**Background**

A university research group is preparing experiments near the lunar south pole. It needs a four-wheeled lunar rover with two arms that unloads instruments from a lander, sets them out, picks up samples and recharges other stations. The group builds the rovers itself, rehearses with them on Earth, and needs two a year.

**Goals**

- Carry 5 kg in each hand on the Moon, at 750 mm or more from the shoulder.
- Work from the ground ahead of the front wheels up to a lander deck 1.2 m high.
- Grip objects up to 60 mm wide with 80 N at each pad.
- Pass 80 W to a receiver coil 80 mm square without electrical contact, and hold on to it meanwhile.
- Drive at 350 m/h and climb 20 degrees.
- Keep all four wheels loaded with one on a 120 mm rock.
- Stay upright with both loaded arms stretched out on a 10 degree slope.
- Look ahead in stereo from at least 1.4 m.
- Collect 150 W from a sun no more than 5 degrees above the horizon, and store 800 Wh.

**Constraints**

- Stowed size: at most 1,350 x 1,200 x 900 mm. The carrier holds the hull clear of the ground while the rover unfolds.
- Mass: at most 120 kg.
- Supply: 28 V.
- Environment: vacuum and abrasive dust, which must stay out of the drives. The electronics give off 80 W and may not pass 40 °C.
- On Earth the rover must stand, drive and move both arms through their full range with empty hands. Loaded moves may hang from an offload rig.
- One stop control must cut all motion and leave every joint held.
- Cost: at most €250,000 a rover for parts and making, including any tooling.

## Design

**What the loads are**

I assume 9 kg of arm beyond each shoulder, centred 0.45 m out, 14 kg of torso and head, and 68 kg for the rest. These masses are estimates until parts are weighed.

- One loaded arm on the Moon: (5 × 0.84 + 9 × 0.45) × 1.62 = 13 N m. The same arm empty on Earth: 9 × 0.45 × 9.81 = 40 N m. Earth rehearsal sizes the joints.
- With the upper body bowed level and both loaded arms ahead, the centre of mass lies about 525 mm ahead of the hull's middle. This sets the stance.

**Getting 1.8 m of rover into a 1.35 m box**

| Question | Chosen | Rejected, and why |
|---|---|---|
| Upper body | Mast that folds back into a tray and bows forward | Telescopic mast: its shoulder stays above the tray rim, about 830 mm up, so reaching the ground ahead of the wheels takes a 970 mm arm |
| Stance | Legs that swing back along the hull | Fixed legs: the box allows axles 1,050 mm apart, and the 525 mm overhang puts the weight on the front axle |
| Uneven ground | Rear legs rock in opposite directions through a differential | Springs: 40 N a wheel over 120 mm means 0.34 N/mm, so a 5 kg load (8 N) on one wheel sinks it 24 mm |
| Panel | Upright at the rear, folding down as the tray's lid | Flat on the deck: at 5 degrees of sun it collects 9 % |
| Arm joints | Strain wave gears | Planetary gears: 0.3 degrees of lash moves the fingertips 4.5 mm |

Deployed, the axles are 1,495 mm apart and the track is 980 mm.

**One drive, 28 times**

Arms, waist, mast and legs share one kind of cartridge: frameless motor, strain wave set, crossed roller bearing, spring-applied brake, two encoders and a ring-shaped driver board. All but the mast use the same 50 mm motor. This serves the cost aim, because housings and shafts repeat.

| Axis | Moon, loaded | Earth, empty | Rated / peak, N m |
|---|---|---|---|
| Mast | 76 | 305 | 360 / 540 |
| Waist | 27 | 79 | 64 / 93 |
| Arm 1, 2 | 13 | 40 | 64 / 93 |
| Arm 3, 4 | 8 | 18 | 64 / 93 |
| Arm 5 to 7 | 4 | 6 | 32 / 46 |
| Wheel, 20 degrees | 2 | 13 | 32 / 46 |
| Steering, standing | 2 | 12 | 32 / 46 |
| Leg swing, wheel free | 1 | 5 | 32 / 46 |
| Panel | 5 | 32 | 45 / 60 |

Head and panel have no room for a cartridge and take slim bought actuators.

**Mast and arms**

The mast hinge is 705 mm up, with the drive on one side and a bushed pedestal on the other. The shoulder line is 735 mm above it. Bowed level, the shoulders are 705 mm high and 230 mm ahead of the front wheels. The arm reaches 865 mm from its second axis, so the hands reach the ground.

The mast tube is 60 x 2 mm. Bowed level on Earth with empty arms it takes about 243 N m: 243,000 / 5,114 = 48 MPa.

The arm brackets carry their drives on 8 mm plates. Beside the elbow's cable way 31 mm of the width is left, and there the shoulder drive's 93 N m peak would bend the plate to 93,000 / 331 = 281 MPa. That is beyond the yield of 6061, so they are 7075, which I can use because they are screwed, not welded.

**Hands**

A motor turns an M6 screw, and its nut drives two four-bar fingers whose pads stay parallel. The nut peaks at 600 N; with a 20 mm lever against a 50 mm link, each pad gets at least 120 N before friction. The thread locks itself. The right hand also carries the charging coil and two driven jaws that latch it to its target.

**Legs and wheels**

The knuckles lean 14 degrees, so a deployed leg slopes down to its wheel and a stowed one rises beside the hull. The steering axis leans 11 degrees and meets the ground 40 mm from the tread's middle; upright it would be 72 mm.

Bowed on Earth, a front wheel carries about 370 N. Bending and torsion together put 85 MPa into the thin end of the front stub (25 mm outside, 16 mm bore).

Each wheel is 300 mm across, with 24 pierced cross bars riveted to three hoops. There is no rubber to fail in the cold.

**Materials and processes at two a year**

| Pieces | Material | Process | What it asks of the shape |
|---|---|---|---|
| Tub, walls, deck, panel sheet | 5052 | Laser, brake | Constant thickness, open flanges |
| Wheel spiders, struts, hoops, bars | 5052 | Laser, rolling or bending; welds and rivets | Tabs and slots that locate the weld |
| Arm brackets, leg links, mast foot, fingers | 7075 | Milling | Inside corners that take a cutter |
| Stubs, most drive housings, mast ends | 6061 | Turning | Round seats, few chuckings |
| Mast mount, hub carriers, hand plates | 6061 | Milling | Flat seats |
| Mast tube, panel frame | 6061 | Sawn tube | Straight lengths |
| Outer shells | PA12 | Nylon powder printing | 2 mm walls, built-in screw posts |
| Rotor shafts | 303 stainless | Turning | Bearing seats cut in one chucking |
| Coolant tubes | 304 stainless | Bending | One bend radius |
| Grip nuts | Phosphor bronze | Milling | Forks open to the side |
| Blankets | PET film | Cutting; tray and panel also creased warm | Flat patterns |

The cost aim decides the shells. There are 24 different ones; at roughly €5,000 a mould, moulding would take €120,000, almost half of one rover's budget.

**Power, heat and cables**

Four 45 W solar modules feed a 25.9 V, 40 Ah battery. The motor bus runs through a relay that the stop button opens; every brake then closes.

The electronics sit on a cold plate on insulating spacers. A pumped loop takes their heat to a white 376 x 714 mm radiator in the tray.

Arm cables run through the hollow joints. Round a 4.5 mm cable an arm drive's holes would stand open by (18 − 4.5) / 2 = 6.75 mm at the rear and (12 − 4.5) / 2 = 3.75 mm at the output, and the shells over them have gaps too. So a slit silicone bush, bored to the cable's size, fills the hole at each end, as it does at the waist and the mast. Whether the cable still twists freely between its bushes has to be tested. Leg cables run outside, tied under the links. Each drive taps a trunk carrying 28 V and data.

**Assembly and service**

1. Build and test each drive on the bench.
2. Weld the hull; fit differential and warm box.
3. Fit legs and wheels, then deck and radiator.
4. Fit the mast, then the upper body, which is built on a bench with both arms.
5. Hang the panel.

Eight screws and two hose joints free the radiator, and the battery comes out through the opening below it. Arm drives are reached by taking off screwed shells.

**Check against the brief**

| Target | Verdict |
|---|---|
| 5 kg a hand at 750 mm | Met by calculation: at least 830 mm to the middle of the pads; every drive under half its rating on the Moon |
| Ground to 1.2 m deck | Met: shoulders from 705 to 1,440 mm up, 865 mm reach |
| 60 mm, 80 N grip | 72 mm, met; force to be tested with friction |
| 80 W without contact | Coil and inverter rated 100 W; to be tested with the receiver. To hold on, the jaws need a post on the target, which the group has yet to confirm |
| 350 m/h | Met: 45 degrees/s on a 150 mm radius is 424 m/h |
| 20 degree climb | Torque met; grip in loose soil to be tested |
| 120 mm rock | Met: 2 × 297 × sin 15° = 154 mm |
| 10 degree slope, arms out | Arms ahead: about 120 mm of margin, estimated. Both arms out to the downhill side: about none until the rear legs rock onto their stops, so missed until the differential has its brake; then to be tested |
| Stereo view from 1.4 m | Met, 1,568 mm |
| 150 W, 800 Wh | Met when the panel faces the sun: 180 W, 1,036 Wh |
| Stowed size | Met, about 1,200 x 1,070 x 770 mm |
| 120 kg | 100 kg estimated; to be weighed |
| 28 V | Open: the battery gives 25.9 V on average, 29.4 V when full. Either the group allows that band or a regulator is needed |
| Dust | Lip seal on every cartridge, and bushes that fill the cable holes of arms, waist and mast; to be tested. Missed in the hands, whose screws and nuts run in open slots: they need covers |
| Vacuum | Not shown: grease, motors, battery and pump need ratings for it |
| 80 W heat at 40 °C | 0.268 m² at 40 °C sheds about 130 W to open sky; tray walls block part, and the radiator runs cooler than the electronics. Both losses have to be worked out, then tested |
| Earth, empty hands | Missed at the waist. Driving torque met: 13 of 32 N m a wheel. Standing isn't shown: a front knuckle's bearing takes 370 × 0.31 = 115 N m of tilt, and its rating has to be found |
| Stop | Met for every driven joint: brakes, and self-locking threads in the hands. Missed at the rear legs, which stay free to rock |
| €250,000 | Not costed, which must be done before release; shared drives and mould-free shells serve it |

**Weak spots**

- With the mast level and both arms out to the same side on Earth, the waist needs 79 N m against 64 rated. It moves on peak torque and its brake holds it, but it can't work there for long.
- Loaded full reach on Earth needs the offload rig.
- The charging head makes the right arm heavier than the left.
- Wheel and steering post pass with an estimated 2 mm, so a trapped stone can jam them. They need more room or a scraper.
- The shells leave 1 mm gaps at the joints, and the gripper pins are open to dust until the hands get their covers.
- The panel faces the sun only if the rover parks that way. Whether it always can is a question for the group.
- The hull has seats for launch locks, but no launch load has been given. Without it, hull and locks can't be worked out, so I have to ask for it.

**Loose rear legs, an overloaded waist and open hands**

The model that follows has none of these changes yet. All three hold up its release, because each cures a miss.

- The differential needs a spring-applied brake that opens only for driving with the arms drawn in and closes with the stop, so that the rear legs can't rock while the arms work. Its torque and the sideways margin have to be worked out.
- The waist needs a larger strain wave set and motor, rated well above the estimated 79 N m; they make the mast thicker and heavier at its foot.
- The hands need covers over the screws and nuts of the grippers and the jaws, which keep dust out and leave fingers and jaws free to move.

design.py (build123d, millimetres) builds the pieces and their assembly, and ends with product, the parts list, where each made piece names the folder of its shop programs. Its other words: bodies: what moves as one, the first standing still; joins: how the copies of a body hold; joints: a tree, each at 0 in the pose drawn; stops: copies that meet at the end of a range; loops: pins that close a linkage; couples: gears, screws, belts and cables; rolls: how it runs on the floor; cables: drawn only; order: each copy with the way it comes from, and how far; show: about six seconds of the product at work; along: threaded on before the wire is fixed; yearly: how many are made in a year; spec: the ratings, loads, sizes and flows of such a product; drives: what moves each axis; tools: tool points with their payload. Part 1 of 5:

FILE: design.py
"""Four-wheeled lunar rover with a folding mast, two seven-axis arms and a hinged solar panel. x is across the hull, -y forward, z up."""

import functools
import math
from collections import defaultdict
from typing import NamedTuple

from build123d import *


# ---------------------------------------------------------------- screws and fits
# Machine screws are class 12.9, set with thread locker. Sections are sized for work on the Moon and for standing on the Earth.
PITCH = {2: 0.4, 2.5: 0.45, 3: 0.5, 4: 0.7, 5: 0.8, 6: 1, 8: 1.25, 10: 1.5}
CLEARANCE = {2: 2.4, 2.5: 2.9, 3: 3.4, 4: 4.5, 5: 5.5, 6: 6.6, 8: 9, 10: 11}
CAP_HEAD = {2: 3.8, 2.5: 4.5, 3: 5.5, 4: 7, 5: 8.5, 6: 10, 8: 13, 10: 16}  # ISO 4762
COUNTERBORE = {2: 4.4, 2.5: 5.2, 3: 6.2, 4: 7.8, 5: 9.5, 6: 11, 8: 14.5}
HEX_KEY = {2: 1.5, 2.5: 2, 3: 2.5, 4: 3, 5: 4, 6: 5, 8: 6, 10: 8}
SUNK_HEAD = 2.24  # ISO 10642, in diameters
NUT_HEIGHT = 0.87  # ISO 4032, in diameters
SLIP = 0.04  # play of a pilot
BOND = 0.06  # play of a bonded seat
RETAINED = 0.03  # play of a ring that is set with retaining compound
TIGHT = 0.09  # interference of a pressed cap
PIN_TIGHT = {4: 0.02, 8: 0.03}  # and of a reamed hole on its m6 pin
PIN_PLAY = 0.02  # of a hole that slips over a dowel
DOWEL_LENGTH = {4: 10, 5: 12, 8: 20}  # each stands out by its diameter
LEAD = 0.5  # lead-in chamfer
UP = (Align.CENTER, Align.CENTER, Align.MIN)
DOWN = (Align.CENTER, Align.CENTER, Align.MAX)


# ---------------------------------------------------------------- drive cartridges
class Motor(NamedTuple):
    """The motor end of a cartridge. z runs from the output face to the rear."""
    name: str
    torque: float  # N m, without end
    per_amp: float  # N m
    od: float  # frameless stator
    stack: float
    length: float  # over the end windings
    gap_d: float
    rotor_bore: float
    rim: float
    front: float  # z of the housing's face on the circular spline
    wall: float  # its front wall
    ball: tuple  # shaft bearing: bore, outside, width
    shaft_bore: float
    brake: float  # its length
    waist: float  # the housing between its flanges
    flange: float
    rear_pcd: float
    rear_screw: float
    rear_count: int
    rear: float  # z of the end cap's face

    @property
    def bearing_z(self):
        return self.front + 1.5

    @property
    def stack_z(self):
        return self.front + self.wall + 1 + (self.length - self.stack) / 2

    @property
    def brake_z(self):
        return self.front + self.wall + self.length + 2

    @property
    def board_z(self):
        return self.brake_z + self.brake + BOARD_STAND


class Drive(NamedTuple):
    """A strain wave cup set with its output bearing."""
    name: str
    motor: Motor
    ratio: int
    limit: float  # N m, the gear's for average torque
    body: float  # outside of the cartridge
    od: float  # circular spline
    width: float
    pcd: float
    depth: float  # of the cup
    pitch_d: float
    boss: float  # flexspline's output boss
    bore: float
    boss_pcd: float
    boss_count: int
    boss_screw: float
    screw: float  # the tie screws through the circular spline
    tie: float  # their length
    tie_count: int
    hub: float  # the output bearing's inner ring
    out_pcd: float
    out_screw: float
    out_count: int

    @property
    def rated(self):
        return int(min(self.limit, self.motor.torque * self.ratio * GEAR_EFFICIENCY))

    @property
    def peak(self):
        return int(self.motor.per_amp * DRIVER_AMPS * self.ratio * GEAR_EFFICIENCY)

    @property
    def spline_z(self):
        return self.motor.front - self.width

    @property
    def cup_z(self):
        return self.spline_z - self.depth

    @property
    def room(self):
        """The gear housing's bore round the cup."""
        return 2 * round(self.pitch_d / 2 + 1.5)

    @property
    def tie_z(self):
        return self.motor.front + 1.5 * self.screw - self.tie


class Actuator(NamedTuple):
    """A slim gearmotor, bought whole, where no cartridge has room. z runs from the output face to the rear."""
    name: str
    rated: float  # N m
    peak: float
    steps: tuple  # of its case: each a diameter and the z where it ends
    mount: float  # z of the face that it is screwed on by
    mount_pcd: float
    mount_screw: float
    hub: float  # output flange
    pilot: float
    out_pcd: float
    out_screw: float
    out_count: int = 4


DRIVER_AMPS, GEAR_EFFICIENCY = 2.5, 0.75
MOTOR_50 = Motor("50", 0.54, 0.31, 50, 14, 22, 35, 26, 1.6, 44, 5, (15, 21, 4), 11.5, 9, 56, 66, 58, 4, 4, 94)
MOTOR_100 = Motor("100", 3, 1.8, 100, 15, 27, 75, 62, 2.5, 72, 12, (25, 37, 7), 20, 14, 108, 126, 113, 6, 6, 139)
SIZE_17 = Drive("17", MOTOR_50, 80, 35, 66, 60, 6.5, 54, 21.4, 43.18, 27.2, 11, 19, 6, 5, 3, 40, 6, 42, 32, 4, 4)  # a wheel at 420 m/h takes 600 rpm and 22 V
SIZE_20 = Drive("20", MOTOR_50, 160, 64, 76, 70, 7.5, 62, 21.3, 50.8, 32, 16, 24, 8, 5, 3, 40, 12, 50, 38, 5, 4)
SIZE_40 = Drive("40", MOTOR_100, 160, 557, 146, 135, 17, 120, 28.6, 101.6, 64, 32, 50, 8, 10, 6, 70, 12, 100, 76, 8, 6)
TILT_DRIVE = Actuator("Tilt", 3, 6, ((42, 55),), 55, 33, 3, 30, 10, 22, 3)
PANEL_DRIVE = Actuator("Panel", 45, 60, ((58, 24), (52, 30), (58, 52), (52, 84), (66, 94), (44, 122), (40, 126), (44, 153)), 94, 58, 4, 50, 20, 38, 5)  # the head passes its end on the way into the tray
SPLINE_HOLES = 12
SETBACK = 2  # of the bearing's outer ring behind the output face
SEAL_WIDTH, SEAL_DEPTH = 2.5, 3
OUT_PILOT, REAR_PILOT, PILOT_HEIGHT = 20, 22, 2
CABLE_BORE = 12
SLEEVE_D, SLEEVE_WALL = 10, 0.8
END_CAP = 2
SHAFT_FLAT = 0.5  # depth of the flats that drive the wave generator and the brake disc
BOARD_D, BOARD_BORE, BOARD_T, BOARD_PCD, BOARD_STAND = 46, 12, 1.6, 39, 4
BOARD_SCREWS = (90, 270)  # degrees
TRUNK_PLUG_X = 12
ENCODER_T = 2
MOTOR_RING_D, MOTOR_TRACK, POLE_PAIRS = 32, 3, 10  # the rotor's encoder ring has the motor's poles on a track at its rim
BEND = 3.15  # a cable's bend radius, in diameters
LEAD_WAY = 4  # holes for the motor's and the brake's leads

# ---------------------------------------------------------------- hull
FRONT_Y, REAR_Y = -480, 520
FLOOR_Z, DECK_Z, RIM_Z = 278, 568, 782
TUB_HALF, TUB_FLANGE = 200, 24
WALL_T, DECK_T = 2, 1.5
TRAY_HALF, TRAY_BULGE = 313, 358
BULGE_Y = (-20, 210)
SLOT_HALF, SLOT_Z = 56, 642
REAR_TOP_Z = 795
REAR_WING = [(200, 278), (206, 298), (230, 330), (282, 330), (286, 306), (337, 306), (341, 420), (381, 437), (381, 494), (459, 494), (459, 770), (318, REAR_TOP_Z)]  # x, z
HATCH_HALF, HATCH_Y = 172, (-282, 400)
RADIATOR_LAP, CLINCH_D = 16, 4.2
MAST_DECK_T, MAST_DECK_HALF = 10, 82
BEARER, BEARER_SCREW_Y = 20, 74  # two bars on the tub's walls take the mast's moment
BEARER_X = TUB_HALF - WALL_T - BEARER / 2
MAST_DECK_SCREWS = [(s * BEARER_X, k * BEARER_SCREW_Y) for s in (-1, 1) for k in (-1, 1)]
WAY_D = 18
BOSS_Y, BOSS_Z, BOSS_D, BOSS_LENGTH, BOSS_STUD = -402, 540, 44, 32, 14  # seats of the launch locks, each with a locked set screw below
HOOD_X, HOOD_Z, HOOD_DIP = 46, 508, 45  # where the front cameras' axes pass the wall
HOOD_NECK, HOOD_MOUTH, HOOD_THROAT, HOOD_REACH, HOOD_ROOT, HOOD_LENS = 30, 72, 42, 64, -38, 40
STOP_AT = (-170, 700)  # the stop button on the rear wall
ANTENNA_AT, ANTENNA = (-255, 400), (80, 80, 14)
BLANKET_T = 0.5

# ---------------------------------------------------------------- the warm box
COLD_HALF, COLD_Y, COLD_T, COLD_STAND = 165, (-255, 385), 4, 12
COLD_POSTS = [(x, y) for x in (-153, 153) for y in (-243, 170, 373)]
UNITS = {  # x, y, length, width, height
    "Battery": (0, 280, 250, 170, 115), "Computer": (-70, 100, 140, 110, 45), "Solar converter": (-85, -30, 100, 70, 35), "Charging inverter": (85, -30, 100, 70, 35),
    "Inertial unit": (0, -120, 45, 45, 30), "Radio": (-85, -185, 100, 70, 25), "Pump": (92, -185, 80, 70, 75)}
UNIT_EAR, UNIT_FOOT = 12, 4
POWER_AT, POWER_BOARD, POWER_STAND = (85, 100), (110, 90), 8
DATA_PLUG = (-48, 0)
BATTERY_PLUG_ASIDE = 1.5  # it has two ways more than a trunk's plug, and fits no other socket
JUNCTION_AT = (0, -205)  # gathers the mast's trunk
POWER_SCREWS = [(x, y) for x in (-50, 50) for y in (-40, 40)]
LOOP_D, LOOP_WALL, LOOP_R = 6, 1, 20  # coolant tube
LOOP_PITCH, LOOP_LENGTH, LOOP_TURN_Y, LOOP_Y = 80, 560, 50, -275

# ---------------------------------------------------------------- legs and wheels
STUB_Y = {-1: -443, 1: 458}  # front, rear
STUB_Z = 340
STUB_FLANGE, STUB_PCD, STUB_SCREWS, STUB_FLANGE_T, STUB_BORE = 68, 56, 8, 5, 16
STUB_END, STUB_END_PCD = 48, 39
STUB_ROOT, STUB_TIP = 42, 25
CROSS_D, CROSS_WALL, CROSS_END = 44, 2, 48  # tube between the front stubs
JOURNAL_D, BUSH_WALL, BUSH_LENGTH, BUSH_PLAY = 30, 2, 20, 0.06  # wrapped PTFE bushes, ISO 3547, for the rear stubs and the mast
ROCKER_RANGE = 15  # the rear stubs turn in the hull, opposite ways, so that all four wheels keep the ground
DIFF_D, DIFF_HALF, DIFF_PCD, DIFF_SCREWS, DIFF_HUB, DIFF_SHAFT, DIFF_FLATS = 76, 40, 64, 6, 36, 28, 24  # their differential
AXLE_TUBE_D, AXLE_FOOT_D, AXLE_FLANGE_T, STUB_CABLE_X, STUB_STOP_X, STUB_SPOT, STUB_TANG = 40, 64, 5, 80, 120, 1.5, 28
CLAMP_X, CLAMP_W, CLAMP_EAR, CLAMP_D = 313, 22, 40, JOURNAL_D + 2 * BUSH_WALL
KNUCKLE_X, KNUCKLE_LEAN, KNUCKLE_RANGE = 403, 14, (-180, 0)  # a leg swings outward until it lies back along the hull
KNUCKLE_D, KNUCKLE_PAD, KNUCKLE_BOTTOM, KNUCKLE_FLOOR, KNUCKLE_TOP = 72, 47, -36, -27, 24
LINK_W, LINK_TOP, LINK_ROOT, LINK_LAP, LINK_STEP, LINK_DEPTH, LINK_END = 25, 65, 30, 66, 46, 46, 32
LINK_SCREWS = [(x, y) for x in (37, 59) for y in (-6.5, 6.5)]
LEAD_ANGLE = 50  # of the two cables that leave a knuckle
TIE_X, TIE_W = (125, 205), 4
LEG_REACH = 297  # from stub to axle
POST_X, POST_W, POST_D, POST_TOP, POST_KNEE = 387, 24, 28, 337, 288
POST_SCREWS_Z, POST_DOWEL_X, POST_FLOOR = (328, 315), 7, 10
POST_FOOT_SCREWS = [(x, y) for x in (-19, 13) for y in (-9.5, 9.5)]
STEER_X, STEER_Z, STEER_LEAN = 418, 162, 11  # the steering drive's output face
STEER_CUP_D, STEER_CUP_MOUTH, STEER_CUP_T = 70, 17, 7
TRACK, WHEEL_R = 980, 150
AXLE_BACK, AXLE_PLATE, CARRIER_D, CARRIER_DROP, CARRIER_BORE, CARRIER_DEPTH = 18, 8, 48, 13, 41, 17
CARRIER_RIM, CARRIER_RIM_T, STEER_FLANGE_D, STEER_FLANGE_T, STEER_PCD = 66, 3, 74, 5, 58
HUB_D, HUB_FLANGE, HUB_PCD, HUB_PILOT, HUB_FLOOR = 78, 98, 88, 74, 9
LID_T, LID_HOLE, PLATE_HOLE = 2, 6.6, 4.5  # wide holes leave a land under the countersinks
KNUCKLE_PLATE_SCREWS = [(0, -27), (0, 27)]
BUSH_WAY, POTTING_X = 6, (-22, -18)  # seals where cables leave a knuckle and enter a steering post
POST_WAY = (10, 8)
SPIDER_T, SPOKES, SPOKE_W, FORK_R, FORK_ANGLE = 4, 6, 13, 106, 15
HOOP_T, MID_HOOP_R, MID_HOOP_W, SIDE_HOOP_R, SIDE_HOOP_W, SIDE_HOOP_Z = 4, 140, 14, 136, 10, 72
BARS, BAR_T, BAR_OFFSET, BAR_FOOT, RIVET_D = 12, 2, 7.5, 10, 3
STRUT_R, STRUT_TAB = 101, 8
WHEEL_CLOCK = 4

# ---------------------------------------------------------------- mast, torso and head
MAST_Y, HINGE_Z, HINGE_X = -385, 705, -48
DECK_WAYS = [(20, MAST_Y), (125, 450), (-150, 440)]
MAST_MOUNT_T, MAST_MOUNT_BASE, MAST_MOUNT_HALF = 12, 134, 68
MAST_MOUNT_SCREWS = [(x, y) for x in (42, 82, 122) for y in (-56, 56)]
FOOT_T, FOOT_TOP, FOOT_SHELF = 13, 58, 10
MAST_RANGE = (-90, 100)  # from lying in the tray to bowing through the slot
TRUNNION_T, TRUNNION_D, TRUNNION_X, TRUNNION_BORE = 7, 56, 14, 44  # its flange, and its hub with the hub's end
PEDESTAL_X, PEDESTAL_T, PEDESTAL_R, PEDESTAL_HALF, PEDESTAL_FOOT = 76, 12, 26, 44, 40
PEDESTAL_BOSS, PEDESTAL_STUD, PEDESTAL_STUD_Z = (42, 10), (16, 14), -46  # across, high
PEDESTAL_SCREWS = [(x, y) for x in (PEDESTAL_X + 30,) for y in (-32, 0, 32)]
BOOT_BOTTOM, BOOT_SCREW_X = -5, -20
SLEEVE_OD, SLEEVE_FLOOR, SLEEVE_TOP_Z = 85, 8, 900
MAST_BEARING = (60, 78, 10)
MAST_D, MAST_WALL, MAST_LAP = 60, 2, 35
SHOULDER_Z, WAIST_POSE = 1440, -25
FRAME_HALF, FRAME_DEPTH, FRAME_BOTTOM, FRAME_TOP, FRAME_WALL = 66, 70, -86, 35, 11
MAST_HEAD_D, MAST_HEAD_PCD, MAST_HEAD_T = 84, 72, 7
SHOULDER_FLANGE_D, SHOULDER_FLANGE_T, SHOULDER_PCD, SHOULDER_D = 93, 8, 84, 98
CHEST_HALF, CHEST_DEPTH, CHEST_BOTTOM, CHEST_BARREL = 71, 104, -100.5, 52
NECK_Z, NECK_X, NECK_LUG = 80, 37, 20  # tilt axis above the shoulder line, its output face, half width of the lug that carries it
NECK_HALF, NECK_R, NECK_FLARE = 58, 26, (56, 74)  # the neck's block, and the heights between which it narrows to the stem
STEM_D, HEAD_LEG, HEAD_LEG_T = 72, 14, 6
HEAD_HALF, HEAD_DEPTH, HEAD_Z, HEAD_SHELF = 102, 68, (13, 76), (28, 33)
EYE_X, CAMERA, LENS_D = 77, 29, 27
SPLITTER = (40, 30, 40)
SHELL_T = 2
SHELL_SEAT = 2.5  # under a shell screw's head


# ---------------------------------------------------------------- arms
class Tee(NamedTuple):
    """A link on a roll joint that carries a pitch drive. The origin is where the axes cross; x runs down the arm, z to the pitch output."""
    name: str
    roll: Drive
    pitch: Drive
    reach: float  # back to the roll joint's output face
    out: float  # up to the pitch joint's
    barrel: float  # radius of the shell round the pitch drive, at its output
    tail: float  # and at its rear
    rows: list  # the shell's neck: x, half width, bottom, top, fullness above and below (2 is an ellipse)


class Ell(NamedTuple):
    """A link on a pitch joint that carries a roll drive. The origin is the pitch output's face; x runs down the arm, z away from it."""
    name: str
    pitch: Drive
    roll: Drive
    ring: float  # x of the ring that carries the roll drive
    axis: float  # z of the roll axis
    barrel: float
    crown: float  # z of the shell's round cap
    rows: list


SHOULDER = Tee("Shoulder", SIZE_20, SIZE_20, 79, 30, 42, 39, [(-78.5, 48, -48, 48, 2, 2), (-62, 45, -60, 41, 2.2, 2.4), (-42, 39, -80, 28, 2.5, 3), (-12, 32, -83, 24, 2.8, 3)])
UPPER_ARM = Ell("Upper arm", SIZE_20, SIZE_20, 46, 35, 42, 63, [(4, 35, 4, 60, 3, 5), (48, 42, -6, 75, 3.4, 4), (100, 44, -9, 79, 3.4, 2.5), (147.5, 44, -9.5, 80, 3, 2.1)])
ELBOW = Tee("Elbow", SIZE_20, SIZE_20, 54, 70, 41, 44, [(-53.5, 44, -45, 44.5, 2.1, 3), (-34, 42, -46, 52, 2.3, 3.2), (-8, 38, -46.5, 62, 2.6, 3.2)])
FOREARM = Ell("Forearm", SIZE_20, SIZE_17, 50, 33, 41, 52, [(4, 34, 4, 49, 3, 5), (30, 36, -7, 63, 2.8, 5), (58, 41, -13, 73, 2.4, 3.4), (100, 43, -15, 74, 2.1, 2.3), (151.5, 41, -9, 73, 2, 2)])
WRIST = Tee("Wrist", SIZE_17, SIZE_17, 138, 44, 42, 38, [(-137.5, 41, -41, 42, 2, 2.2), (-100, 38.5, -49, 40, 2.2, 2.8), (-66, 32, -65, 37, 2.4, 3.6), (-40, 29.5, -72, 35, 2.5, 4), (-12, 29.5, -72, 33, 2.9, 3.6)])
CUFF = Ell("Cuff", SIZE_17, SIZE_17, 68, -44, 42, 60, [(6, 36, -8, 56, 3, 3), (30, 32, -44, 52, 3.2, 3), (56, 34.5, -79, 42, 3.4, 3), (83, 41, -85, 24, 4, 3)])
BRACKET_T, TEE_FOOT, TEE_HALF, TEE_TOP, TEE_HEEL = 8, 9, 22, 25.5, -28
ELL_HALF, PLATE_R, RING_FLAT = 27, 34, 33.5
CABLE_ROOM, CAP_R, CAP_RISE, GEAR_LENGTH = 16, 31, 20, 44
SEAM = 1
ARM_RANGES = (170, 110, 170, 120, 170, 100, 170)  # the controller's limits, each way
ARM_SPEEDS = (15, 15, 15, 15, 25, 25, 25)
ARM_POSE = {"left": (48, 10, 0, 1, -4, -46, -9), "right": (25, 2, 0, -2, 5, -7, 3)}  # from hanging straight down
ARM_STOWED = {"left": (-6, 10, 13, -48, 0, 66, -30), "right": (-6, 10, -15, -48, 18, 69, -80)}  # as they lie in the tray

# ---------------------------------------------------------------- hands; x runs from the tool flange to the fingertips
HAND_PLATE_T = 8
BOX_X, BOX_HALF, BOX_Z, BOX_BEVEL = (-86, 23), 49, (-44, 72), 22
SNOUT_END = 76
WEDGE = [(-86, 43, -39, 72, 17, 34, 20), (12, 49, -42, 72, 22, 40, 22), (50, 49, -34, 34, 4, 6, 16), (84, 44, -20, 22, 5, 6, 8)]  # the left housing: x, half width, bottom, top, width and height of the upper bevel, the lower bevel
PALM_T, PALM_FOOT, PALM_SCREWS = 17, 44, [(y, z) for y in (-38.5, 38.5) for z in (-9, 9)]
PALM_BOLTS = [(30, 21), (48, 21)]
GRIP_MOTOR_D, GRIP_MOTOR_X, GRIP_FLANGE, GRIP_FLANGE_T, GRIP_SCREW_D, GRIP_SCREW_END = 22, (16, 64), 28, 6, 6, 101
HAND_PLUG = (7, 16, 16)  # ends the arm's harness on the back of the motor
GRIP_LEADS_X = GRIP_MOTOR_X[0] - HAND_PLUG[0] / 2
OUTER_PIVOT, INNER_PIVOT, FINGER_LINK, FINGER_LINK_T = (86, 30), (109, 12), 50, 8
FINGER_W, FINGER_PAD, FINGER_LENGTH, PIN_D = 20, 9.3, 44, 4
NUT_PIN_Y, NUT_LENGTH, NUT_HALF = 10, 10, 15
GRIP_MID, GRIP_SHUT, GRIP_OPEN = 19, -3, 42  # the links' angle
GRIP_THRUST, GRIP_PEAK, GRIP_FORCE = 400, 600, 80  # N: the screw's without end and while it closes, and each pad's
GRIP_POSE = {"left": 7, "right": 24}
PLAY = 0.2  # beside a link in its fork
COIL_X, COIL_FRAME, COIL_FRAME_T, COIL_OUT, COIL_IN = 8, 108, 14, 80, 50
COIL_SCREWS = [swap for a in (-45.5, 45.5) for b in (-22, 22) for swap in ((a, b), (b, a))]
COIL_LEAD, COIL_FLOOR, BEZEL_T = -37.5, 6, 5
CLAW_T, CLAW_PIVOT, CLAW_RANGE = 14, (46, 30), (-6, 18)  # two jaws latch the coil to a post of its target
CASE_X, CASE_HALF, CASE_BOTTOM, CASE_SLOT_X, LATCH_FACE_X = (-38, 28, 62), (20, 48), 44, 38, 20  # the case under the coil, narrow behind and wide in front; its motor's face
CASE_SCREWS, CASE_LID_SCREWS = [(x, y) for x in (-15, 3) for y in (-6, 6)], [(x, s * y) for x, y in ((-24, 15.5), (33, 34)) for s in (-1, 1)]
SHELF_X, SHELF_HALF = -21, 15  # of the right hand's plate, which bears the case
HAND_EYE = {"right": ((76, -64, 22), (0.78, 0.62, 0)), "left": ((134, 0, 46), (0.94, 0, -0.34))}  # the camera's face and the way it looks
HAND_EYE_LEAD = {"right": (52, -72.8, 22), "left": (96.4, 0, 59.6)}  # where its lead enters
HAND_EYE_D, HAND_EYE_BOX, EYE_STALK_X = 16, (34, 34, 44), 70

# ---------------------------------------------------------------- solar panel
PANEL_Y, PANEL_T, PANEL_HALF, PANEL_WING, PANEL_WING_ANGLE, PANEL_SCALLOP = 520, 1, 300, 122, 14, 16
PANEL_TIERS = (828, 1092, 1612, 1900)
SPAR_X, SPAR, SPAR_WALL = 266, 20, 2
PANEL_HINGE_Y, PANEL_HINGE_Z = 482, 810
LUG_T, LUG_PLUG, HINGE_PIN_D = 15.8, 60, 8
PANEL_MOUNT_Z, PANEL_MOUNT_T, CHEEK_T, CHEEK_EYE, HINGE_PIN = (700, 775), 10, 17, 9, 55
PANEL_RANGE = (-10, 90)  # shut, it is the tray's lid
PANEL_POST, PANEL_POST_Z = (10, 20), (285, 784)
MODULE = (500, 228, 3)
RIB_WAY, RIB_WAY_AT = 7.1, -2  # for the modules' lead
CONDUIT_X, CONDUIT_D, CONDUIT_WALL, CONDUIT_LENGTH = -6, 7, 0.5, 60  # takes that lead down past the hinge
LEAD_IN_Z = 530  # where it enters the rear wall


# ================================================================ features
def frame(origin, z, x=None):
    return (Plane(origin=origin, x_dir=x, z_dir=z) if x else Plane(origin=origin, z_dir=z)).location


def outline(points, plane=Plane.XY):
    """A sketch through corners (u, v) or (u, v, radius)."""
    with BuildSketch(plane) as sketch:
        with BuildLine():
            Polyline([p[:2] for p in points], close=True)
        make_face()
        for u, v, radius in (p for p in points if len(p) == 3):
            fillet(sketch.vertices().sort_by_distance((u, v, 0))[0], radius)
    return sketch.sketch


def turn(points, mode=Mode.ADD):
    """Revolves corners (radius, z) about z."""
    revolve(outline(points, Plane.XZ), Axis.Z, mode=mode)


def slab(sketch, half, mode=Mode.ADD):
    extrude(sketch, half, both=True, mode=mode)


def block(x, y, z, mode=Mode.ADD):
    with Locations(tuple(sum(span) / 2 for span in (x, y, z))):
        Box(*(abs(b - a) for a, b in (x, y, z)), mode=mode)


def strip(path, t, radius):
    """The section of a bent sheet, t thick to the left of path."""
    ways = [(Vector(*b) - Vector(*a)).normalized() for a, b in zip(path, path[1:])]
    right, left = [], []
    for k, point in enumerate(path):
        a, b = ways[max(k - 1, 0)], ways[min(k, len(ways) - 1)]
        normal = Vector(-a.Y - b.Y, a.X + b.X) / (1 + a.dot(b))
        bend = a.cross(b).Z
        right.append((*point, radius + t * (bend > 0)) if abs(bend) > 1e-6 else point)
        left.append((point[0] + t * normal.X, point[1] + t * normal.Y, *([radius + t * (bend < 0)] if abs(bend) > 1e-6 else [])))
    return right + left[::-1]


def mirrored(points):
    """The other half of an outline that is symmetric about its v axis."""
    return [(-u, *rest) for u, *rest in reversed(points) if u]


def circle_of(pcd, count, start=None):
    first = 180 / count if start is None else start
    return [(pcd / 2 * math.cos(a), pcd / 2 * math.sin(a)) for a in (math.radians(first + 360 * k / count) for k in range(count))]


def at_each(place, points):
    return Locations(*[place * Pos(*p) for p in points])


def bore(d, depth):
    Cylinder(d / 2, depth, align=DOWN, mode=Mode.SUBTRACT)


def pilot_bore(d, depth):
    bore(d, depth)
    Cone(d / 2, d / 2 + LEAD, LEAD, align=DOWN, mode=Mode.SUBTRACT)


def tapped(d, depth):
    bore(d, depth)
    bore(round((d - PITCH[d]) * 20) / 20, depth + 2 * PITCH[d])


def reamed(d, depth, further=1):
    bore(d, depth)
    bore(round(d - 0.2, 1), depth + further)


def counterbored(d, depth, sink):
    bore(CLEARANCE[d], depth)
    bore(COUNTERBORE[d], sink)


def countersunk(d, depth, hole=0):
    bore(hole or CLEARANCE[d], depth)
    Cone(d / 2, SUNK_HEAD * d / 2, (SUNK_HEAD - 1) * d / 2, align=DOWN, mode=Mode.SUBTRACT)


def spigot(d):
    Cylinder((d - SLIP) / 2, PILOT_HEIGHT - LEAD, align=UP)
    with Locations((0, 0, PILOT_HEIGHT - LEAD)):
        Cone((d - SLIP) / 2, (d - SLIP) / 2 - LEAD, LEAD, align=UP)


def dowel_hole(drive, face, through=0):
    with Locations(face * Pos(drive.out_pcd / 2, 0, 0)):
        bore(drive.out_screw + PIN_PLAY, through) if through else reamed(drive.out_screw + PIN_PLAY, drive.out_screw + 0.5)


def output_seat(drive, face, thickness, sink=0, way=CABLE_BORE, through=0):
    """What a piece needs to sit on a drive's output: spigot, dowel hole, cable way and screw holes. face looks at the drive."""
    with Locations(face):
        spigot(OUT_PILOT)
    dowel_hole(drive, face, through)
    if way:
        with Locations(face * Pos(0, 0, PILOT_HEIGHT)):
            bore(CABLE_BORE, way)
    with at_each(face * Pos(0, 0, -thickness) * Rot(180, 0, 0), circle_of(drive.out_pcd, drive.out_count)):
        counterbored(drive.out_screw, thickness, sink) if sink else bore(CLEARANCE[drive.out_screw], thickness)


def rear_seat(motor, face, thickness, sink=0):
    """What a piece needs to carry a drive by its end cap: pilot bore and screw holes. face looks at the drive."""
    with Locations(face):
        pilot_bore(REAR_PILOT, thickness)
    with at_each(face * Pos(0, 0, -thickness) * Rot(180, 0, 0), circle_of(motor.rear_pcd, motor.rear_count)):
        counterbored(motor.rear_screw, thickness, sink) if sink else bore(CLEARANCE[motor.rear_screw], thickness)


def ring(inner, outer, z0, z1):
    return [(inner / 2, z0), (outer / 2, z0), (outer / 2, z1), (inner / 2, z1)]


# ================================================================ standard parts
def hex_socket(key, z, depth):
    with BuildSketch(Plane.XY.offset(z)) as socket:
        RegularPolygon(key / 2, 6, major_radius=False)
    extrude(socket.sketch, -depth, mode=Mode.SUBTRACT)


def make_cap_screw(d, length):
    with BuildPart() as screw:
        Cylinder(d / 2, length, align=DOWN)
        Cylinder(CAP_HEAD[d] / 2, d, align=UP)
        hex_socket(HEX_KEY[d], d, 0.55 * d)
    return screw.part


def make_sunk_screw(d, length):
    with BuildPart() as screw:
        Cylinder(d / 2, length, align=DOWN)
        Cone(d / 2, SUNK_HEAD * d / 2, (SUNK_HEAD - 1) * d / 2, align=DOWN)
        hex_socket(HEX_KEY[d] - 0.5, 0, 0.4 * d)
    return screw.part


def make_tapping_screw(d, length):
    with BuildPart() as screw:
        Cylinder(d / 2, length, align=DOWN)
        Cylinder(0.96 * d, 0.75 * d, align=UP)
    return screw.part


def make_nut(d):
    with BuildPart() as nut:
        with BuildSketch():
            RegularPolygon(CAP_HEAD[d] / 2, 6, major_radius=False)
            Circle(d / 2, mode=Mode.SUBTRACT)
        extrude(amount=NUT_HEIGHT * d)
    return nut.part


def make_rivet():
    grip, head, rise = HOOP_T + BAR_T, 0.875 * RIVET_D, 0.6 * RIVET_D
    with BuildPart() as rivet:
        turn([(0, rise), (0.55 * head, 0.8 * rise), (head, 0), (RIVET_D / 2, 0), (RIVET_D / 2, -grip), (head, -grip), (0.55 * head, -grip - 0.8 * rise), (0, -grip - rise)])
    return rivet.part


def make_pin(d, length):
    with BuildPart() as pin:
        Cylinder(d / 2, length, align=UP)
        chamfer(pin.edges().filter_by(GeomType.CIRCLE), 0.3)
    return pin.part


def make_ring(inner, outer, length):
    with BuildPart() as part:
        turn(ring(inner, outer, 0, length))
    return part.part


def make_inner_ring(d, od, width):
    """With the row of balls drawn as a ridge."""
    land, mid = d / 2 + (od - d) / 6, (d + od) / 4
    with BuildPart() as inner:
        turn([(d / 2, 0), (land, 0), (land, 0.25 * width), (mid + (od - d) / 8, 0.5 * width), (land, 0.75 * width), (land, width), (d / 2, width)])
    return inner.part


def make_outer_ring(d, od, width):
    land, mid = d / 2 + (od - d) / 6 + 0.1, (d + od) / 4
    with BuildPart() as outer:
        turn([(od / 2, 0), (od / 2, width), (mid + 0.4, width), (land, 0.8 * width), (mid + (od - d) / 8 + 0.1, 0.5 * width), (land, 0.2 * width), (mid + 0.4, 0)])
    return outer.part


# ================================================================ drive cartridge
def roller_track(drive, play):
    """The V in which the crossed rollers run."""
    r, mid, half = drive.hub / 2 + play, (SETBACK + SEAL_DEPTH + drive.cup_z - 1) / 2, drive.hub / 20
    return [(r, mid - half), (r + half, mid), (r, mid + half)]


def make_output_inner_ring(drive):
    """The output flange, with the row of rollers drawn as a ridge."""
    r, z, pilot = drive.hub / 2, drive.cup_z, drive.bore / 2 - SLIP / 2
    with BuildPart() as inner:
        turn([(OUT_PILOT / 2, 0), (r, 0), *roller_track(drive, 0), (r, z - 1.5), (drive.boss / 2, z - 1.5), (drive.boss / 2, z), (pilot, z), (pilot, z + PILOT_HEIGHT),
              (SLEEVE_D / 2, z + PILOT_HEIGHT), (SLEEVE_D / 2, z - 6), (CABLE_BORE / 2, PILOT_HEIGHT + 0.5), (OUT_PILOT / 2, PILOT_HEIGHT + 0.5)])
        with at_each(Rot(180, 0, 0), circle_of(drive.out_pcd, drive.out_count)):
            bore(drive.out_screw, 2.4 * drive.out_screw)
        with at_each(Pos(0, 0, z), circle_of(drive.boss_pcd, drive.boss_count, 0)):
            bore(drive.boss_screw, 1.6 * drive.boss_screw)
        with Locations(Pos(drive.out_pcd / 2, 0, 0) * Rot(180, 0, 0)):
            bore(drive.out_screw, DOWEL_LENGTH[drive.out_screw] - drive.out_screw)
    return inner.part


def make_output_outer_ring(drive):
    r, back, seal = drive.hub / 2 + 0.1, drive.cup_z - 1, drive.hub / 2 + SEAL_WIDTH
    with BuildPart() as outer:
        turn([(seal, SETBACK), (drive.body / 2, SETBACK), (drive.body / 2, back - PILOT_HEIGHT), (drive.od / 2, back - PILOT_HEIGHT), (drive.od / 2, back), (r, back),
              *roller_track(drive, 0.1)[::-1], (r, SETBACK + SEAL_DEPTH), (seal, SETBACK + SEAL_DEPTH)])
        with at_each(Pos(0, 0, SETBACK) * Rot(180, 0, 0), circle_of(drive.pcd, drive.tie_count, 0)):
            counterbored(drive.screw, back - SETBACK, drive.tie_z - SETBACK)
    return outer.part


def make_lip_seal(drive):
    r = drive.hub / 2
    with BuildPart() as seal:
        turn([(r + 0.5, 0), (r + SEAL_WIDTH, 0), (r + SEAL_WIDTH, SEAL_DEPTH), (r + SEAL_WIDTH - 0.8, SEAL_DEPTH), (r + SEAL_WIDTH - 0.8, 1), (r + 0.9, 1), (r + 0.6, 2.4), (r, 2.2)])
    return seal.part


def make_circular_spline(drive):
    with BuildPart() as spline:
        turn(ring(1.002 * drive.pitch_d, drive.od, 0, drive.width))  # the fine teeth are smooth faces
        with at_each(Pos(0, 0, drive.width), circle_of(drive.pcd, SPLINE_HOLES, 0)):
            bore(CLEARANCE[drive.screw], drive.width)
    return spline.part


def cup_floor(drive):
    return round(0.084 * drive.pitch_d, 1)


def make_flexspline(drive):
    r, t, b, top = 0.4965 * drive.pitch_d, 0.012 * drive.pitch_d, drive.boss / 2, drive.depth + drive.width
    with BuildPart() as cup:
        turn([(drive.bore / 2, 0), (b, 0), (b, t / 2), (r - 4 * t, t / 2), (r - t / 2, 4 * t), (r - t / 2, drive.depth - t), (r, drive.depth), (r, top - 0.3), (r - 1.5 * t, top - 0.3),
              (r - 1.5 * t, 4.5 * t), (r - 4.5 * t, 1.5 * t), (b, 1.5 * t), (b, cup_floor(drive)), (drive.bore / 2, cup_floor(drive))])
        with at_each(Pos(0, 0, cup_floor(drive)), circle_of(drive.boss_pcd, drive.boss_count, 0)):
            bore(CLEARANCE[drive.boss_screw], cup_floor(drive))
    return cup.part


def ball_land(motor):
    """Radius of a shaft bearing's inner ring."""
    return motor.ball[0] / 2 + (motor.ball[1] - motor.ball[0]) / 6


def shaft_flat(motor, span, play=0, mode=Mode.ADD):
    r = motor.ball[0] / 2
    block((-r / 2, r / 2), (r - SHAFT_FLAT - play, r + 1), span, mode)


def make_wave_generator(drive):
    """Solid plug with the large bore, its hub toward the cup."""
    r, race, top, d = 0.475 * drive.pitch_d, 0.41 * drive.pitch_d, drive.width - 0.4, drive.motor.ball[0] / 2
    with BuildPart() as plug:
        turn([(d, -4), (d + 3, -4), (d + 3, 0), (r, 0), (r, top), (race + 1.2, top), (race + 1.2, top - 2), (race - 1.2, top - 2), (race - 1.2, top),
              (ball_land(drive.motor), top), (ball_land(drive.motor), drive.width + 1.5), (d, drive.width + 1.5)])
        shaft_flat(drive.motor, (-4, top))
    return plug.part


def make_gear_housing(drive):
    r, seat, room, z0, z1 = drive.body / 2, (drive.od + SLIP) / 2, drive.room / 2, drive.cup_z - 1, drive.spline_z
    with BuildPart() as housing:
        turn([(room, z0), (seat, z0), (seat, z0 - 1.3), (seat + LEAD, z0 - 1.8), (r - LEAD, z0 - 1.8), (r, z0 - 1.3),
              (r, z1 + 2.5), (r - LEAD, z1 + 3), (seat + LEAD, z1 + 3), (seat, z1 + 2.5), (seat, z1), (room, z1)])
        with at_each(Pos(0, 0, z1), circle_of(drive.pcd, drive.tie_count, 0)):
            bore(CLEARANCE[drive.screw], z1 - z0)
    return housing.part


def motor_room(drive):
    """The inside of a motor housing from its rear mouth to its front rim: brake seat, stator seat, winding room, bearing boss, gear pilot."""
    m = drive.motor
    end, seat, floor, ball, boss = m.rear - END_CAP, (m.od + BOND) / 2, m.front + m.wall, (m.ball[1] + RETAINED) / 2, m.bearing_z + 2 * m.ball[2]
    hub, lip, pilot = min(m.ball[1] / 2 + 5, m.rotor_bore / 2 - 0.7), m.ball[1] / 2 - 0.7, (drive.od + SLIP) / 2
    return [(seat + 1, end), (seat + 0.5, end - LEAD), (seat + 0.5, m.brake_z), (seat, m.brake_z), (seat, m.stack_z), (m.od / 2 - m.rim + 0.8, m.stack_z), (m.od / 2 - m.rim + 0.8, floor),
            (hub, floor), (hub, boss), (ball + 0.3, boss), (ball, boss - 0.3), (ball, m.bearing_z), (lip, m.bearing_z), (lip, m.front), (pilot, m.front), (pilot, m.front - 2.5), (pilot + LEAD, m.front - 3)]


def tie_holes(drive):
    with at_each(Pos(0, 0, drive.motor.front) * Rot(180, 0, 0), circle_of(drive.pcd, drive.tie_count, 0)):
        tapped(drive.screw, 1.5 * drive.screw + 2 * PITCH[drive.screw])


def make_motor_housing(drive):
    m = drive.motor
    r, end, collar, neck = drive.body / 2, m.rear - END_CAP, m.front + 2.9 * drive.screw, m.rear - END_CAP - 3.1 * m.rear_screw
    with BuildPart() as housing:
        turn([*motor_room(drive), (r - LEAD, m.front - 3), (r, m.front - 2.5), (r, collar), (m.waist / 2, collar, 3), (m.waist / 2, neck, 3), (m.flange / 2, neck),
              (m.flange / 2, end - LEAD), (m.flange / 2 - LEAD, end)])
        tie_holes(drive)
        with at_each(Pos(0, 0, end), circle_of(m.rear_pcd, m.rear_count)):
            tapped(m.rear_screw, 2.4 * m.rear_screw)
    return housing.part


def make_stator(m):
    tall, out, inner = (m.length - m.stack) / 2, m.od / 2 - m.rim, m.gap_d / 2 + 1.3
    with BuildPart() as stator:
        turn([(m.gap_d / 2, 0), (inner, 0), (inner, 1 - tall), (inner + 1, -tall), (out - 1, -tall), (out, 1 - tall), (out, 0), (m.od / 2, 0), (m.od / 2, m.stack), (out, m.stack),
              (out, m.stack + tall - 1), (out - 1, m.stack + tall), (inner + 1, m.stack + tall), (inner, m.stack + tall - 1), (inner, m.stack), (m.gap_d / 2, m.stack)])
    return stator.part


def make_rotor(m):
    with BuildPart() as rotor:
        turn(ring(m.rotor_bore, m.gap_d - 1.2, -2, m.stack + 2))
    return rotor.part


def make_rotor_shaft(m):
    r, hole, seat = (m.ball[0] - RETAINED) / 2, m.shaft_bore / 2, (m.rotor_bore - BOND) / 2
    nose, shoulder, back, end = m.front - (12 if m is MOTOR_50 else 21), m.bearing_z + 2 * m.ball[2], m.stack_z + m.stack + 2, m.board_z - 1.5
    with BuildPart() as shaft:
        turn([(hole + LEAD, nose), (r - LEAD, nose), (r, nose + LEAD), (r, shoulder), (ball_land(m), shoulder), (ball_land(m), shoulder + 1), (seat - LEAD, shoulder + 1), (seat, shoulder + 1.5),
              (seat, back), (seat + 1.5, back), (seat + 1.5, back + 1.5), (r, back + 1.5), (r, end - LEAD), (r - LEAD, end), (hole + LEAD, end), (hole, end - LEAD), (hole, nose + LEAD)])
        shaft_flat(m, (nose, m.front), RETAINED, Mode.SUBTRACT)
        shaft_flat(m, (m.brake_z - 0.2, end), RETAINED, Mode.SUBTRACT)
    return shaft.part


def make_brake(m):
    """Cover, armature and magnet round the disc, with two posts for the board."""
    r, hole, disc = m.od / 2 + 0.5, m.ball[0] / 2 + 4.5, m.gap_d / 2 + 0.5
    with BuildPart() as brake:
        turn([(hole, 0), (r, 0), (r, m.brake), (hole, m.brake), (hole, 3.1), (disc, 3.1), (disc, 1.4), (hole, 1.4)])
        with at_each(Pos(0, 0, m.brake), circle_of(BOARD_PCD, len(BOARD_SCREWS), BOARD_SCREWS[0])):
            Cylinder(2.5, BOARD_STAND, align=UP)
        with at_each(Pos(0, 0, m.brake + BOARD_STAND), circle_of(BOARD_PCD, len(BOARD_SCREWS), BOARD_SCREWS[0])):
            bore(2.5, 7)
        with Locations((-lead_radius(m), 0, m.brake)):
            bore(LEAD_WAY, m.brake)
    return brake.part


def lead_radius(m):
    return (m.od / 2 - m.rim + m.gap_d / 2 + 1.3) / 2


def make_brake_disc(m):
    r, hub, disc = m.ball[0] / 2, m.ball[0] / 2 + 3, m.gap_d / 2 - 0.5
    with BuildPart() as part:
        turn([(r, 0), (hub, 0), (hub, 1.5), (disc, 1.5), (disc, 3), (hub, 3), (hub, m.brake + LEAD), (r, m.brake + LEAD)])
        shaft_flat(m, (0, m.brake + LEAD))
    return part.part


def make_motor_encoder_ring(m):
    return make_ring(m.ball[0], MOTOR_RING_D, ENCODER_T)


def make_cable_sleeve(m):
    with BuildPart() as sleeve:
        turn(ring(SLEEVE_D - 2 * SLEEVE_WALL, SLEEVE_D - BOND, 0, sleeve_length(m)))
    return sleeve.part


def sleeve_length(m):
    return m.board_z + BOARD_T + 1 + ENCODER_T - (10 if m is MOTOR_50 else 21)


def make_driver_board():
    with BuildPart() as board:
        Cylinder(BOARD_D / 2, BOARD_T, align=UP)
        with Locations((0, 0, BOARD_T)):
            bore(BOARD_BORE, BOARD_T)
        with at_each(Pos(0, 0, BOARD_T), circle_of(BOARD_PCD, len(BOARD_SCREWS), BOARD_SCREWS[0])):
            bore(2.7, BOARD_T)
    return board.part


def make_end_cap(m):
    r, plug, pilot, hole = m.flange / 2, (m.od + BOND + 1 + TIGHT) / 2, (REAR_PILOT - SLIP) / 2, REAR_PILOT / 2 - 2
    with BuildPart() as cap:
        turn([(hole, -END_CAP), (plug - 1.5, -END_CAP), (plug - 1.5, -END_CAP - 2), (plug - LEAD, -END_CAP - 2), (plug, -END_CAP - 1.5), (plug, -END_CAP), (r, -END_CAP), (r, 0),
              (pilot, 0), (pilot, PILOT_HEIGHT - LEAD), (pilot - LEAD, PILOT_HEIGHT), (hole + LEAD, PILOT_HEIGHT), (hole, PILOT_HEIGHT - LEAD)])
        with at_each(Pos(), circle_of(m.rear_pcd, m.rear_count)):
            bore(CLEARANCE[m.rear_screw], END_CAP)
    return cap.part


def make_actuator_case(a):
    room, starts = a.hub / 2 + 0.1, (SETBACK, *(z for _, z in a.steps))
    with BuildPart() as case:
        turn([(0, 3 * a.out_screw + 0.1), (room, 3 * a.out_screw + 0.1), (room, 8), (room + 2, 6), (room, 4), (room, SETBACK),
              *(corner for (d, z), start in zip(a.steps, starts) for corner in ((d / 2, start), (d / 2, z))), (0, starts[-1])])
        with at_each(Pos(0, 0, a.mount), circle_of(a.mount_pcd, 4)):
            bore(a.mount_screw, 2.25 * a.mount_screw)
    return case.part


def make_actuator_flange(a):
    """With its bearing's rollers drawn as a ridge."""
    r = a.hub / 2
    with BuildPart() as flange:
        turn([(a.pilot / 2, 0), (r, 0), (r, 4), (r + 2, 6), (r, 8), (r, 3 * a.out_screw), (0, 3 * a.out_screw), (0, PILOT_HEIGHT + LEAD), (a.pilot / 2, PILOT_HEIGHT + LEAD)])
        with at_each(Rot(180, 0, 0), circle_of(a.out_pcd, a.out_count)):
            bore(a.out_screw, 2.4 * a.out_screw)
        with Locations((a.out_pcd / 2, 0, 0)):  # its dowel
            Cylinder(a.out_screw / 2, a.out_screw, align=DOWN)
    return flange.part


# ================================================================ legs
STUB_LENGTH = KNUCKLE_X - KNUCKLE_PAD - TUB_HALF
STEER_TOP = MOTOR_50.rear + STEER_CUP_T
AXLE_X = TRACK / 2 - AXLE_BACK - STEER_X  # the wheel drive's rear face, from the steering output
HUB_FACE = MOTOR_50.rear - AXLE_BACK  # the wheel drive's output face, from the wheel's middle
CARRIER_SCREWS = circle_of(STEER_PCD, 8, 0)[2:7]


def swung(u, v, degrees):
    c, s = math.cos(math.radians(degrees)), math.sin(math.radians(degrees))
    return u * c - v * s, u * s + v * c


def leaning(y):
    """The way in which a leg points from its knuckle, at the front (y < 0) or the rear."""
    ahead, up = swung(1, 0, -KNUCKLE_LEAN)
    return 0, math.copysign(ahead, y), up


def on_link(ahead, z):
    """A point so far ahead of the stub at height z, as the leaning knuckle sees it."""
    return swung(ahead, z - STUB_Z, KNUCKLE_LEAN)


def on_post(x, z):
    """A point of the hull's cross section, as the top of the leaning steering cup sees it."""
    u, v = swung(x - STEER_X, z - STEER_Z, -STEER_LEAN)
    return u, v - STEER_TOP


def stub_end(r):
    """The outline of a stub from its tube of that radius over the flange for the knuckle."""
    end, pilot = STUB_LENGTH, (REAR_PILOT - SLIP) / 2
    return [(r, end - STUB_FLANGE_T, 1.5), (STUB_END / 2, end - STUB_FLANGE_T), (STUB_END / 2, end - LEAD), (STUB_END / 2 - LEAD, end), (pilot, end), (pilot, end + 1.5),
            (pilot - LEAD, end + PILOT_HEIGHT), (STUB_BORE / 2, end + PILOT_HEIGHT)]


def stub_end_holes():
    with at_each(Pos(0, 0, STUB_LENGTH), circle_of(STUB_END_PCD, STUB_SCREWS)):
        bore(CLEARANCE[4], STUB_FLANGE_T)


def make_front_stub():
    with BuildPart() as stub:
        turn([(STUB_BORE / 2, 0), (STUB_FLANGE / 2 - LEAD, 0), (STUB_FLANGE / 2, LEAD), (STUB_FLANGE / 2, STUB_FLANGE_T), (STUB_ROOT / 2, STUB_FLANGE_T, 3), *stub_end(STUB_TIP / 2)])
        with at_each(Rot(180, 0, 0), circle_of(STUB_PCD, STUB_SCREWS)):
            bore(CLEARANCE[4], STUB_FLANGE_T)
        stub_end_holes()
    return stub.part


def make_rear_stub():
    """Runs plain into the hull and on to the differential, which it drives by two flats. Its stop screw and its cable leave along x."""
    r, tang, shoulder = JOURNAL_D / 2, (DIFF_SHAFT - SLIP) / 2, DIFF_HALF + 1 - TUB_HALF
    tip = shoulder - STUB_TANG
    with BuildPart() as stub:
        turn([(STUB_BORE / 2, tip), (tang - LEAD, tip), (tang, tip + LEAD), (tang, shoulder), (r, shoulder + 2), *stub_end(r)])
        for s in (-1, 1):
            block((s * (DIFF_FLATS - SLIP) / 2, s * JOURNAL_D), (-r, r), (tip, shoulder), Mode.SUBTRACT)
        with Locations(frame((r, 0, STUB_STOP_X - TUB_HALF), (1, 0, 0))):
            bore(COUNTERBORE[6], STUB_SPOT)
            bore(6, r)
        with Locations(frame((r, 0, STUB_CABLE_X - TUB_HALF), (1, 0, 0))):
            bore(COUNTERBORE[6], r)
        stub_end_holes()
    return stub.part

def make_axle_tube():
    """From the differential out through the tub's wall; z = 0 is the hull's middle. The slot for the stub's stop screw ends the rocking and holds the stub in."""
    r, hole, seat, wall, head = AXLE_TUBE_D / 2, JOURNAL_D / 2 + 1, JOURNAL_D / 2 + BUSH_WALL, TUB_HALF - WALL_T, CAP_HEAD[6] / 2
    with BuildPart() as tube:
        turn([(hole, DIFF_HALF), (DIFF_D / 2, DIFF_HALF), (DIFF_D / 2, DIFF_HALF + AXLE_FLANGE_T), (r, DIFF_HALF + AXLE_FLANGE_T, 3), (r, wall - AXLE_FLANGE_T, 3), (AXLE_FOOT_D / 2, wall - AXLE_FLANGE_T),
              (AXLE_FOOT_D / 2, wall), (r, wall), (r, TUB_HALF), (seat + LEAD, TUB_HALF), (seat, TUB_HALF - LEAD), (seat, TUB_HALF - BUSH_LENGTH), (hole, TUB_HALF - BUSH_LENGTH)])
        with BuildSketch(Plane.YZ):
            with Locations((0, STUB_STOP_X)):
                SlotOverall(2 * swung(math.sqrt(r ** 2 - head ** 2), head, ROCKER_RANGE)[1], 2 * head + PLAY)
            with Locations((0, STUB_CABLE_X)):
                SlotOverall(22, CABLE_BORE)
        extrude(amount=r, mode=Mode.SUBTRACT)
        with at_each(Pos(0, 0, DIFF_HALF + AXLE_FLANGE_T), circle_of(DIFF_PCD, DIFF_SCREWS)):
            bore(CLEARANCE[5], AXLE_FLANGE_T)
    return tube.part


def make_differential_case():
    r, hub = DIFF_D / 2, DIFF_HUB / 2 + 0.05
    side = [(hub + 8, DIFF_HALF - 15.9), (hub, DIFF_HALF - 15.9), (hub, DIFF_HALF), (r, DIFF_HALF)]
    with BuildPart() as case:
        turn(side + [(u, -z) for u, z in reversed(side)])
        for face in (Pos(0, 0, DIFF_HALF), Rot(180, 0, 0) * Pos(0, 0, DIFF_HALF)):
            with at_each(face, circle_of(DIFF_PCD, DIFF_SCREWS)):
                bore(5, 10)
    return case.part


def make_differential_hub():
    """With its side gear drawn as a plain disc"""
    r = DIFF_HUB / 2
    with BuildPart() as hub:
        turn([(0, SLIP), (r + 8, SLIP), (r + 8, DIFF_HALF - 16), (r, DIFF_HALF - 16), (r, DIFF_HALF), (0, DIFF_HALF)])
        with BuildSketch(Plane.XY.offset(DIFF_HALF)):
            Circle(DIFF_SHAFT / 2)
            Rectangle(DIFF_FLATS, DIFF_HUB, mode=Mode.INTERSECT)
        extrude(amount=-STUB_TANG, mode=Mode.SUBTRACT)
    return hub.part


def make_cross_tube():
    with BuildPart() as tube:
        turn(ring(CROSS_D - 2 * CROSS_WALL, CROSS_D, 0, 2 * (TUB_HALF - WALL_T - BRACKET_T)))
        with Locations(frame((CROSS_D / 2, 0, TUB_HALF - WALL_T - BRACKET_T), (1, 0, 0))):
            bore(STUB_BORE, CROSS_D / 4)
    return tube.part


def make_cross_tube_end():
    plug = CROSS_D / 2 - CROSS_WALL - BOND / 2
    with BuildPart() as end:
        turn([(plug - 3, 0), (STUB_FLANGE / 2 - LEAD, 0), (STUB_FLANGE / 2, LEAD), (STUB_FLANGE / 2, BRACKET_T), (plug, BRACKET_T), (plug, CROSS_END - LEAD), (plug - LEAD, CROSS_END), (plug - 3, CROSS_END)])
        with at_each(Pos(0, 0, BRACKET_T), circle_of(STUB_PCD, STUB_SCREWS)):
            bore(4, BRACKET_T)
    return end.part


CLAMP_BACK = REAR_Y - WALL_T - STUB_Y[1]
CLAMP_SCREW = CLAMP_D / 2 + 6.5


def make_stub_saddle():
    """With its strap, it holds a rear stub's outer bush on the rear wall. x points to the wall, z along the stub."""
    with BuildPart() as saddle:
        half = [(0.5, CLAMP_SCREW + 5), (CLAMP_BACK - 6, CLAMP_SCREW + 5, 3.5), (CLAMP_BACK - 6, CLAMP_EAR + 9), (CLAMP_BACK, CLAMP_EAR + 9)]
        slab(outline(half + [(x, -y, *r) for x, y, *r in reversed(half)]), CLAMP_W / 2)
        Cylinder(CLAMP_D / 2, CLAMP_W, mode=Mode.SUBTRACT)
        with Locations((CLAMP_BACK - 22, 0, CLAMP_W / 2)):
            bore(24, CLAMP_W)
        with at_each(frame((0.5, 0, 0), (-1, 0, 0), (0, 1, 0)), [(-CLAMP_SCREW, 0), (CLAMP_SCREW, 0)]):
            tapped(4, 10)
        with at_each(frame((CLAMP_BACK, 0, 0), (1, 0, 0), (0, 1, 0)), [(-CLAMP_EAR, 0), (CLAMP_EAR, 0)]):
            bore(CLEARANCE[6], 6)
    return saddle.part


def make_stub_strap():
    with BuildPart() as strap:
        half = [(-0.5, CLAMP_SCREW + 5), (-9, CLAMP_SCREW + 5), (-9, CLAMP_SCREW - 6, 3.5), (-CLAMP_D / 2 - 4, 7, 8)]
        slab(outline(half + [(x, -y, *r) for x, y, *r in reversed(half)]), CLAMP_W / 2)
        Cylinder(CLAMP_D / 2, CLAMP_W, mode=Mode.SUBTRACT)
        with at_each(frame((-9, 0, 0), (-1, 0, 0), (0, 1, 0)), [(-CLAMP_SCREW, 0), (CLAMP_SCREW, 0)]):
            bore(CLEARANCE[4], 8.5)
    return strap.part


def make_knuckle_cup():
    """z is the knuckle's axis; the pad for the stub looks along -x."""
    r, half = KNUCKLE_D / 2, STUB_END / 2
    with BuildPart() as cup:
        with BuildSketch(Plane.XY.offset(KNUCKLE_BOTTOM)) as plan:
            Circle(r)
            with Locations((-KNUCKLE_PAD / 2, 0)):
                Rectangle(KNUCKLE_PAD, 2 * half)
            fillet([v for v in plan.vertices() if -KNUCKLE_PAD + 1 < v.X < 0], 12)
            fillet(plan.vertices().group_by(Axis.X)[0], 4)
        extrude(amount=KNUCKLE_TOP - KNUCKLE_BOTTOM)
        with Locations((0, 0, KNUCKLE_TOP)):
            pilot_bore(SIZE_17.body + 1.5, KNUCKLE_TOP - KNUCKLE_FLOOR)
        output_seat(SIZE_17, Pos(0, 0, KNUCKLE_FLOOR), KNUCKLE_FLOOR - KNUCKLE_BOTTOM, sink=4, through=KNUCKLE_FLOOR - KNUCKLE_BOTTOM)
        pad = frame((-KNUCKLE_PAD, 0, 0), (-1, 0, 0), (0, 1, 0))
        with Locations(pad):
            pilot_bore(REAR_PILOT, 3)
            bore(STUB_BORE, 9)
        with at_each(pad, circle_of(STUB_END_PCD, STUB_SCREWS)):
            tapped(4, 8.5)
        with BuildSketch(Plane.XY.offset(KNUCKLE_BOTTOM)):  # cable groove from the pad to the middle
            with Locations((-KNUCKLE_PAD / 2 + 3.25, 0)):
                SlotCenterToCenter(KNUCKLE_PAD - 6.5, 7)
        extrude(amount=6.5, mode=Mode.SUBTRACT)
        with BuildSketch(Plane.XY.offset(KNUCKLE_BOTTOM)):
            with Locations((7 - KNUCKLE_PAD, 0)):
                SlotOverall(10, 7)
        extrude(amount=-KNUCKLE_BOTTOM - 4, mode=Mode.SUBTRACT)
        with at_each(Pos(0, 0, KNUCKLE_BOTTOM) * Rot(180, 0, 0), KNUCKLE_PLATE_SCREWS):
            tapped(3, 5.5)
    return cup.part


def make_knuckle_plate():
    """Closes the cable groove under the cup, and comes off for the screws of the drive."""
    with BuildPart() as plate:
        with BuildSketch():
            Circle(KNUCKLE_D / 2 - 1)
            with Locations((-KNUCKLE_PAD / 2, 0)):
                RectangleRounded(KNUCKLE_PAD - 1, 30, 4)
        extrude(amount=-LID_T)
        with at_each(Pos(0, 0, -LID_T) * Rot(180, 0, 0), KNUCKLE_PLATE_SCREWS):
            countersunk(3, LID_T, PLATE_HOLE)
    return plate.part


def make_knuckle_hub():
    """The motor housing of a knuckle drive, with a ledge for the link along x."""
    m, r = MOTOR_50, SIZE_17.body / 2
    collar = m.front + 2.9 * SIZE_17.screw
    with BuildPart() as hub:
        turn([*motor_room(SIZE_17), (r, m.front - 3), (r, collar), (m.waist / 2, collar), (m.waist / 2, m.rear - END_CAP)])
        with BuildSketch(Plane.XY.offset(collar)) as ledge:
            Circle(m.waist / 2)
            with Locations((LINK_LAP / 2, 0)):
                Rectangle(LINK_LAP, LINK_W)
            fillet([v for v in ledge.vertices() if 0 < v.X < m.waist / 2], 6)
            Circle(m.waist / 2 - 1, mode=Mode.SUBTRACT)
        extrude(amount=LINK_STEP - KNUCKLE_FLOOR - collar)
        tie_holes(SIZE_17)
        with at_each(Pos(0, 0, LINK_STEP - KNUCKLE_FLOOR), LINK_SCREWS):
            tapped(4, 12)
        with Locations(*[Rot(0, 0, a) * frame((m.waist / 2 + 1, 0, m.board_z - 2), (1, 0, 0)) for a in (-LEAD_ANGLE, LEAD_ANGLE)]):
            bore(BUSH_WAY, 6)
    return hub.part


def make_knuckle_lid():
    m = MOTOR_50
    plug = (m.od + BOND + 1 + TIGHT) / 2
    with BuildPart() as lid:
        turn([(CABLE_BORE / 2, -END_CAP), (plug - 1.5, -END_CAP), (plug - 1.5, -END_CAP - 2), (plug - LEAD, -END_CAP - 2), (plug, -END_CAP - 1.5), (plug, -END_CAP),
              (m.waist / 2, -END_CAP), (m.waist / 2, -1), (m.waist / 2 - 1, 0), (CABLE_BORE / 2, 0)])
    return lid.part
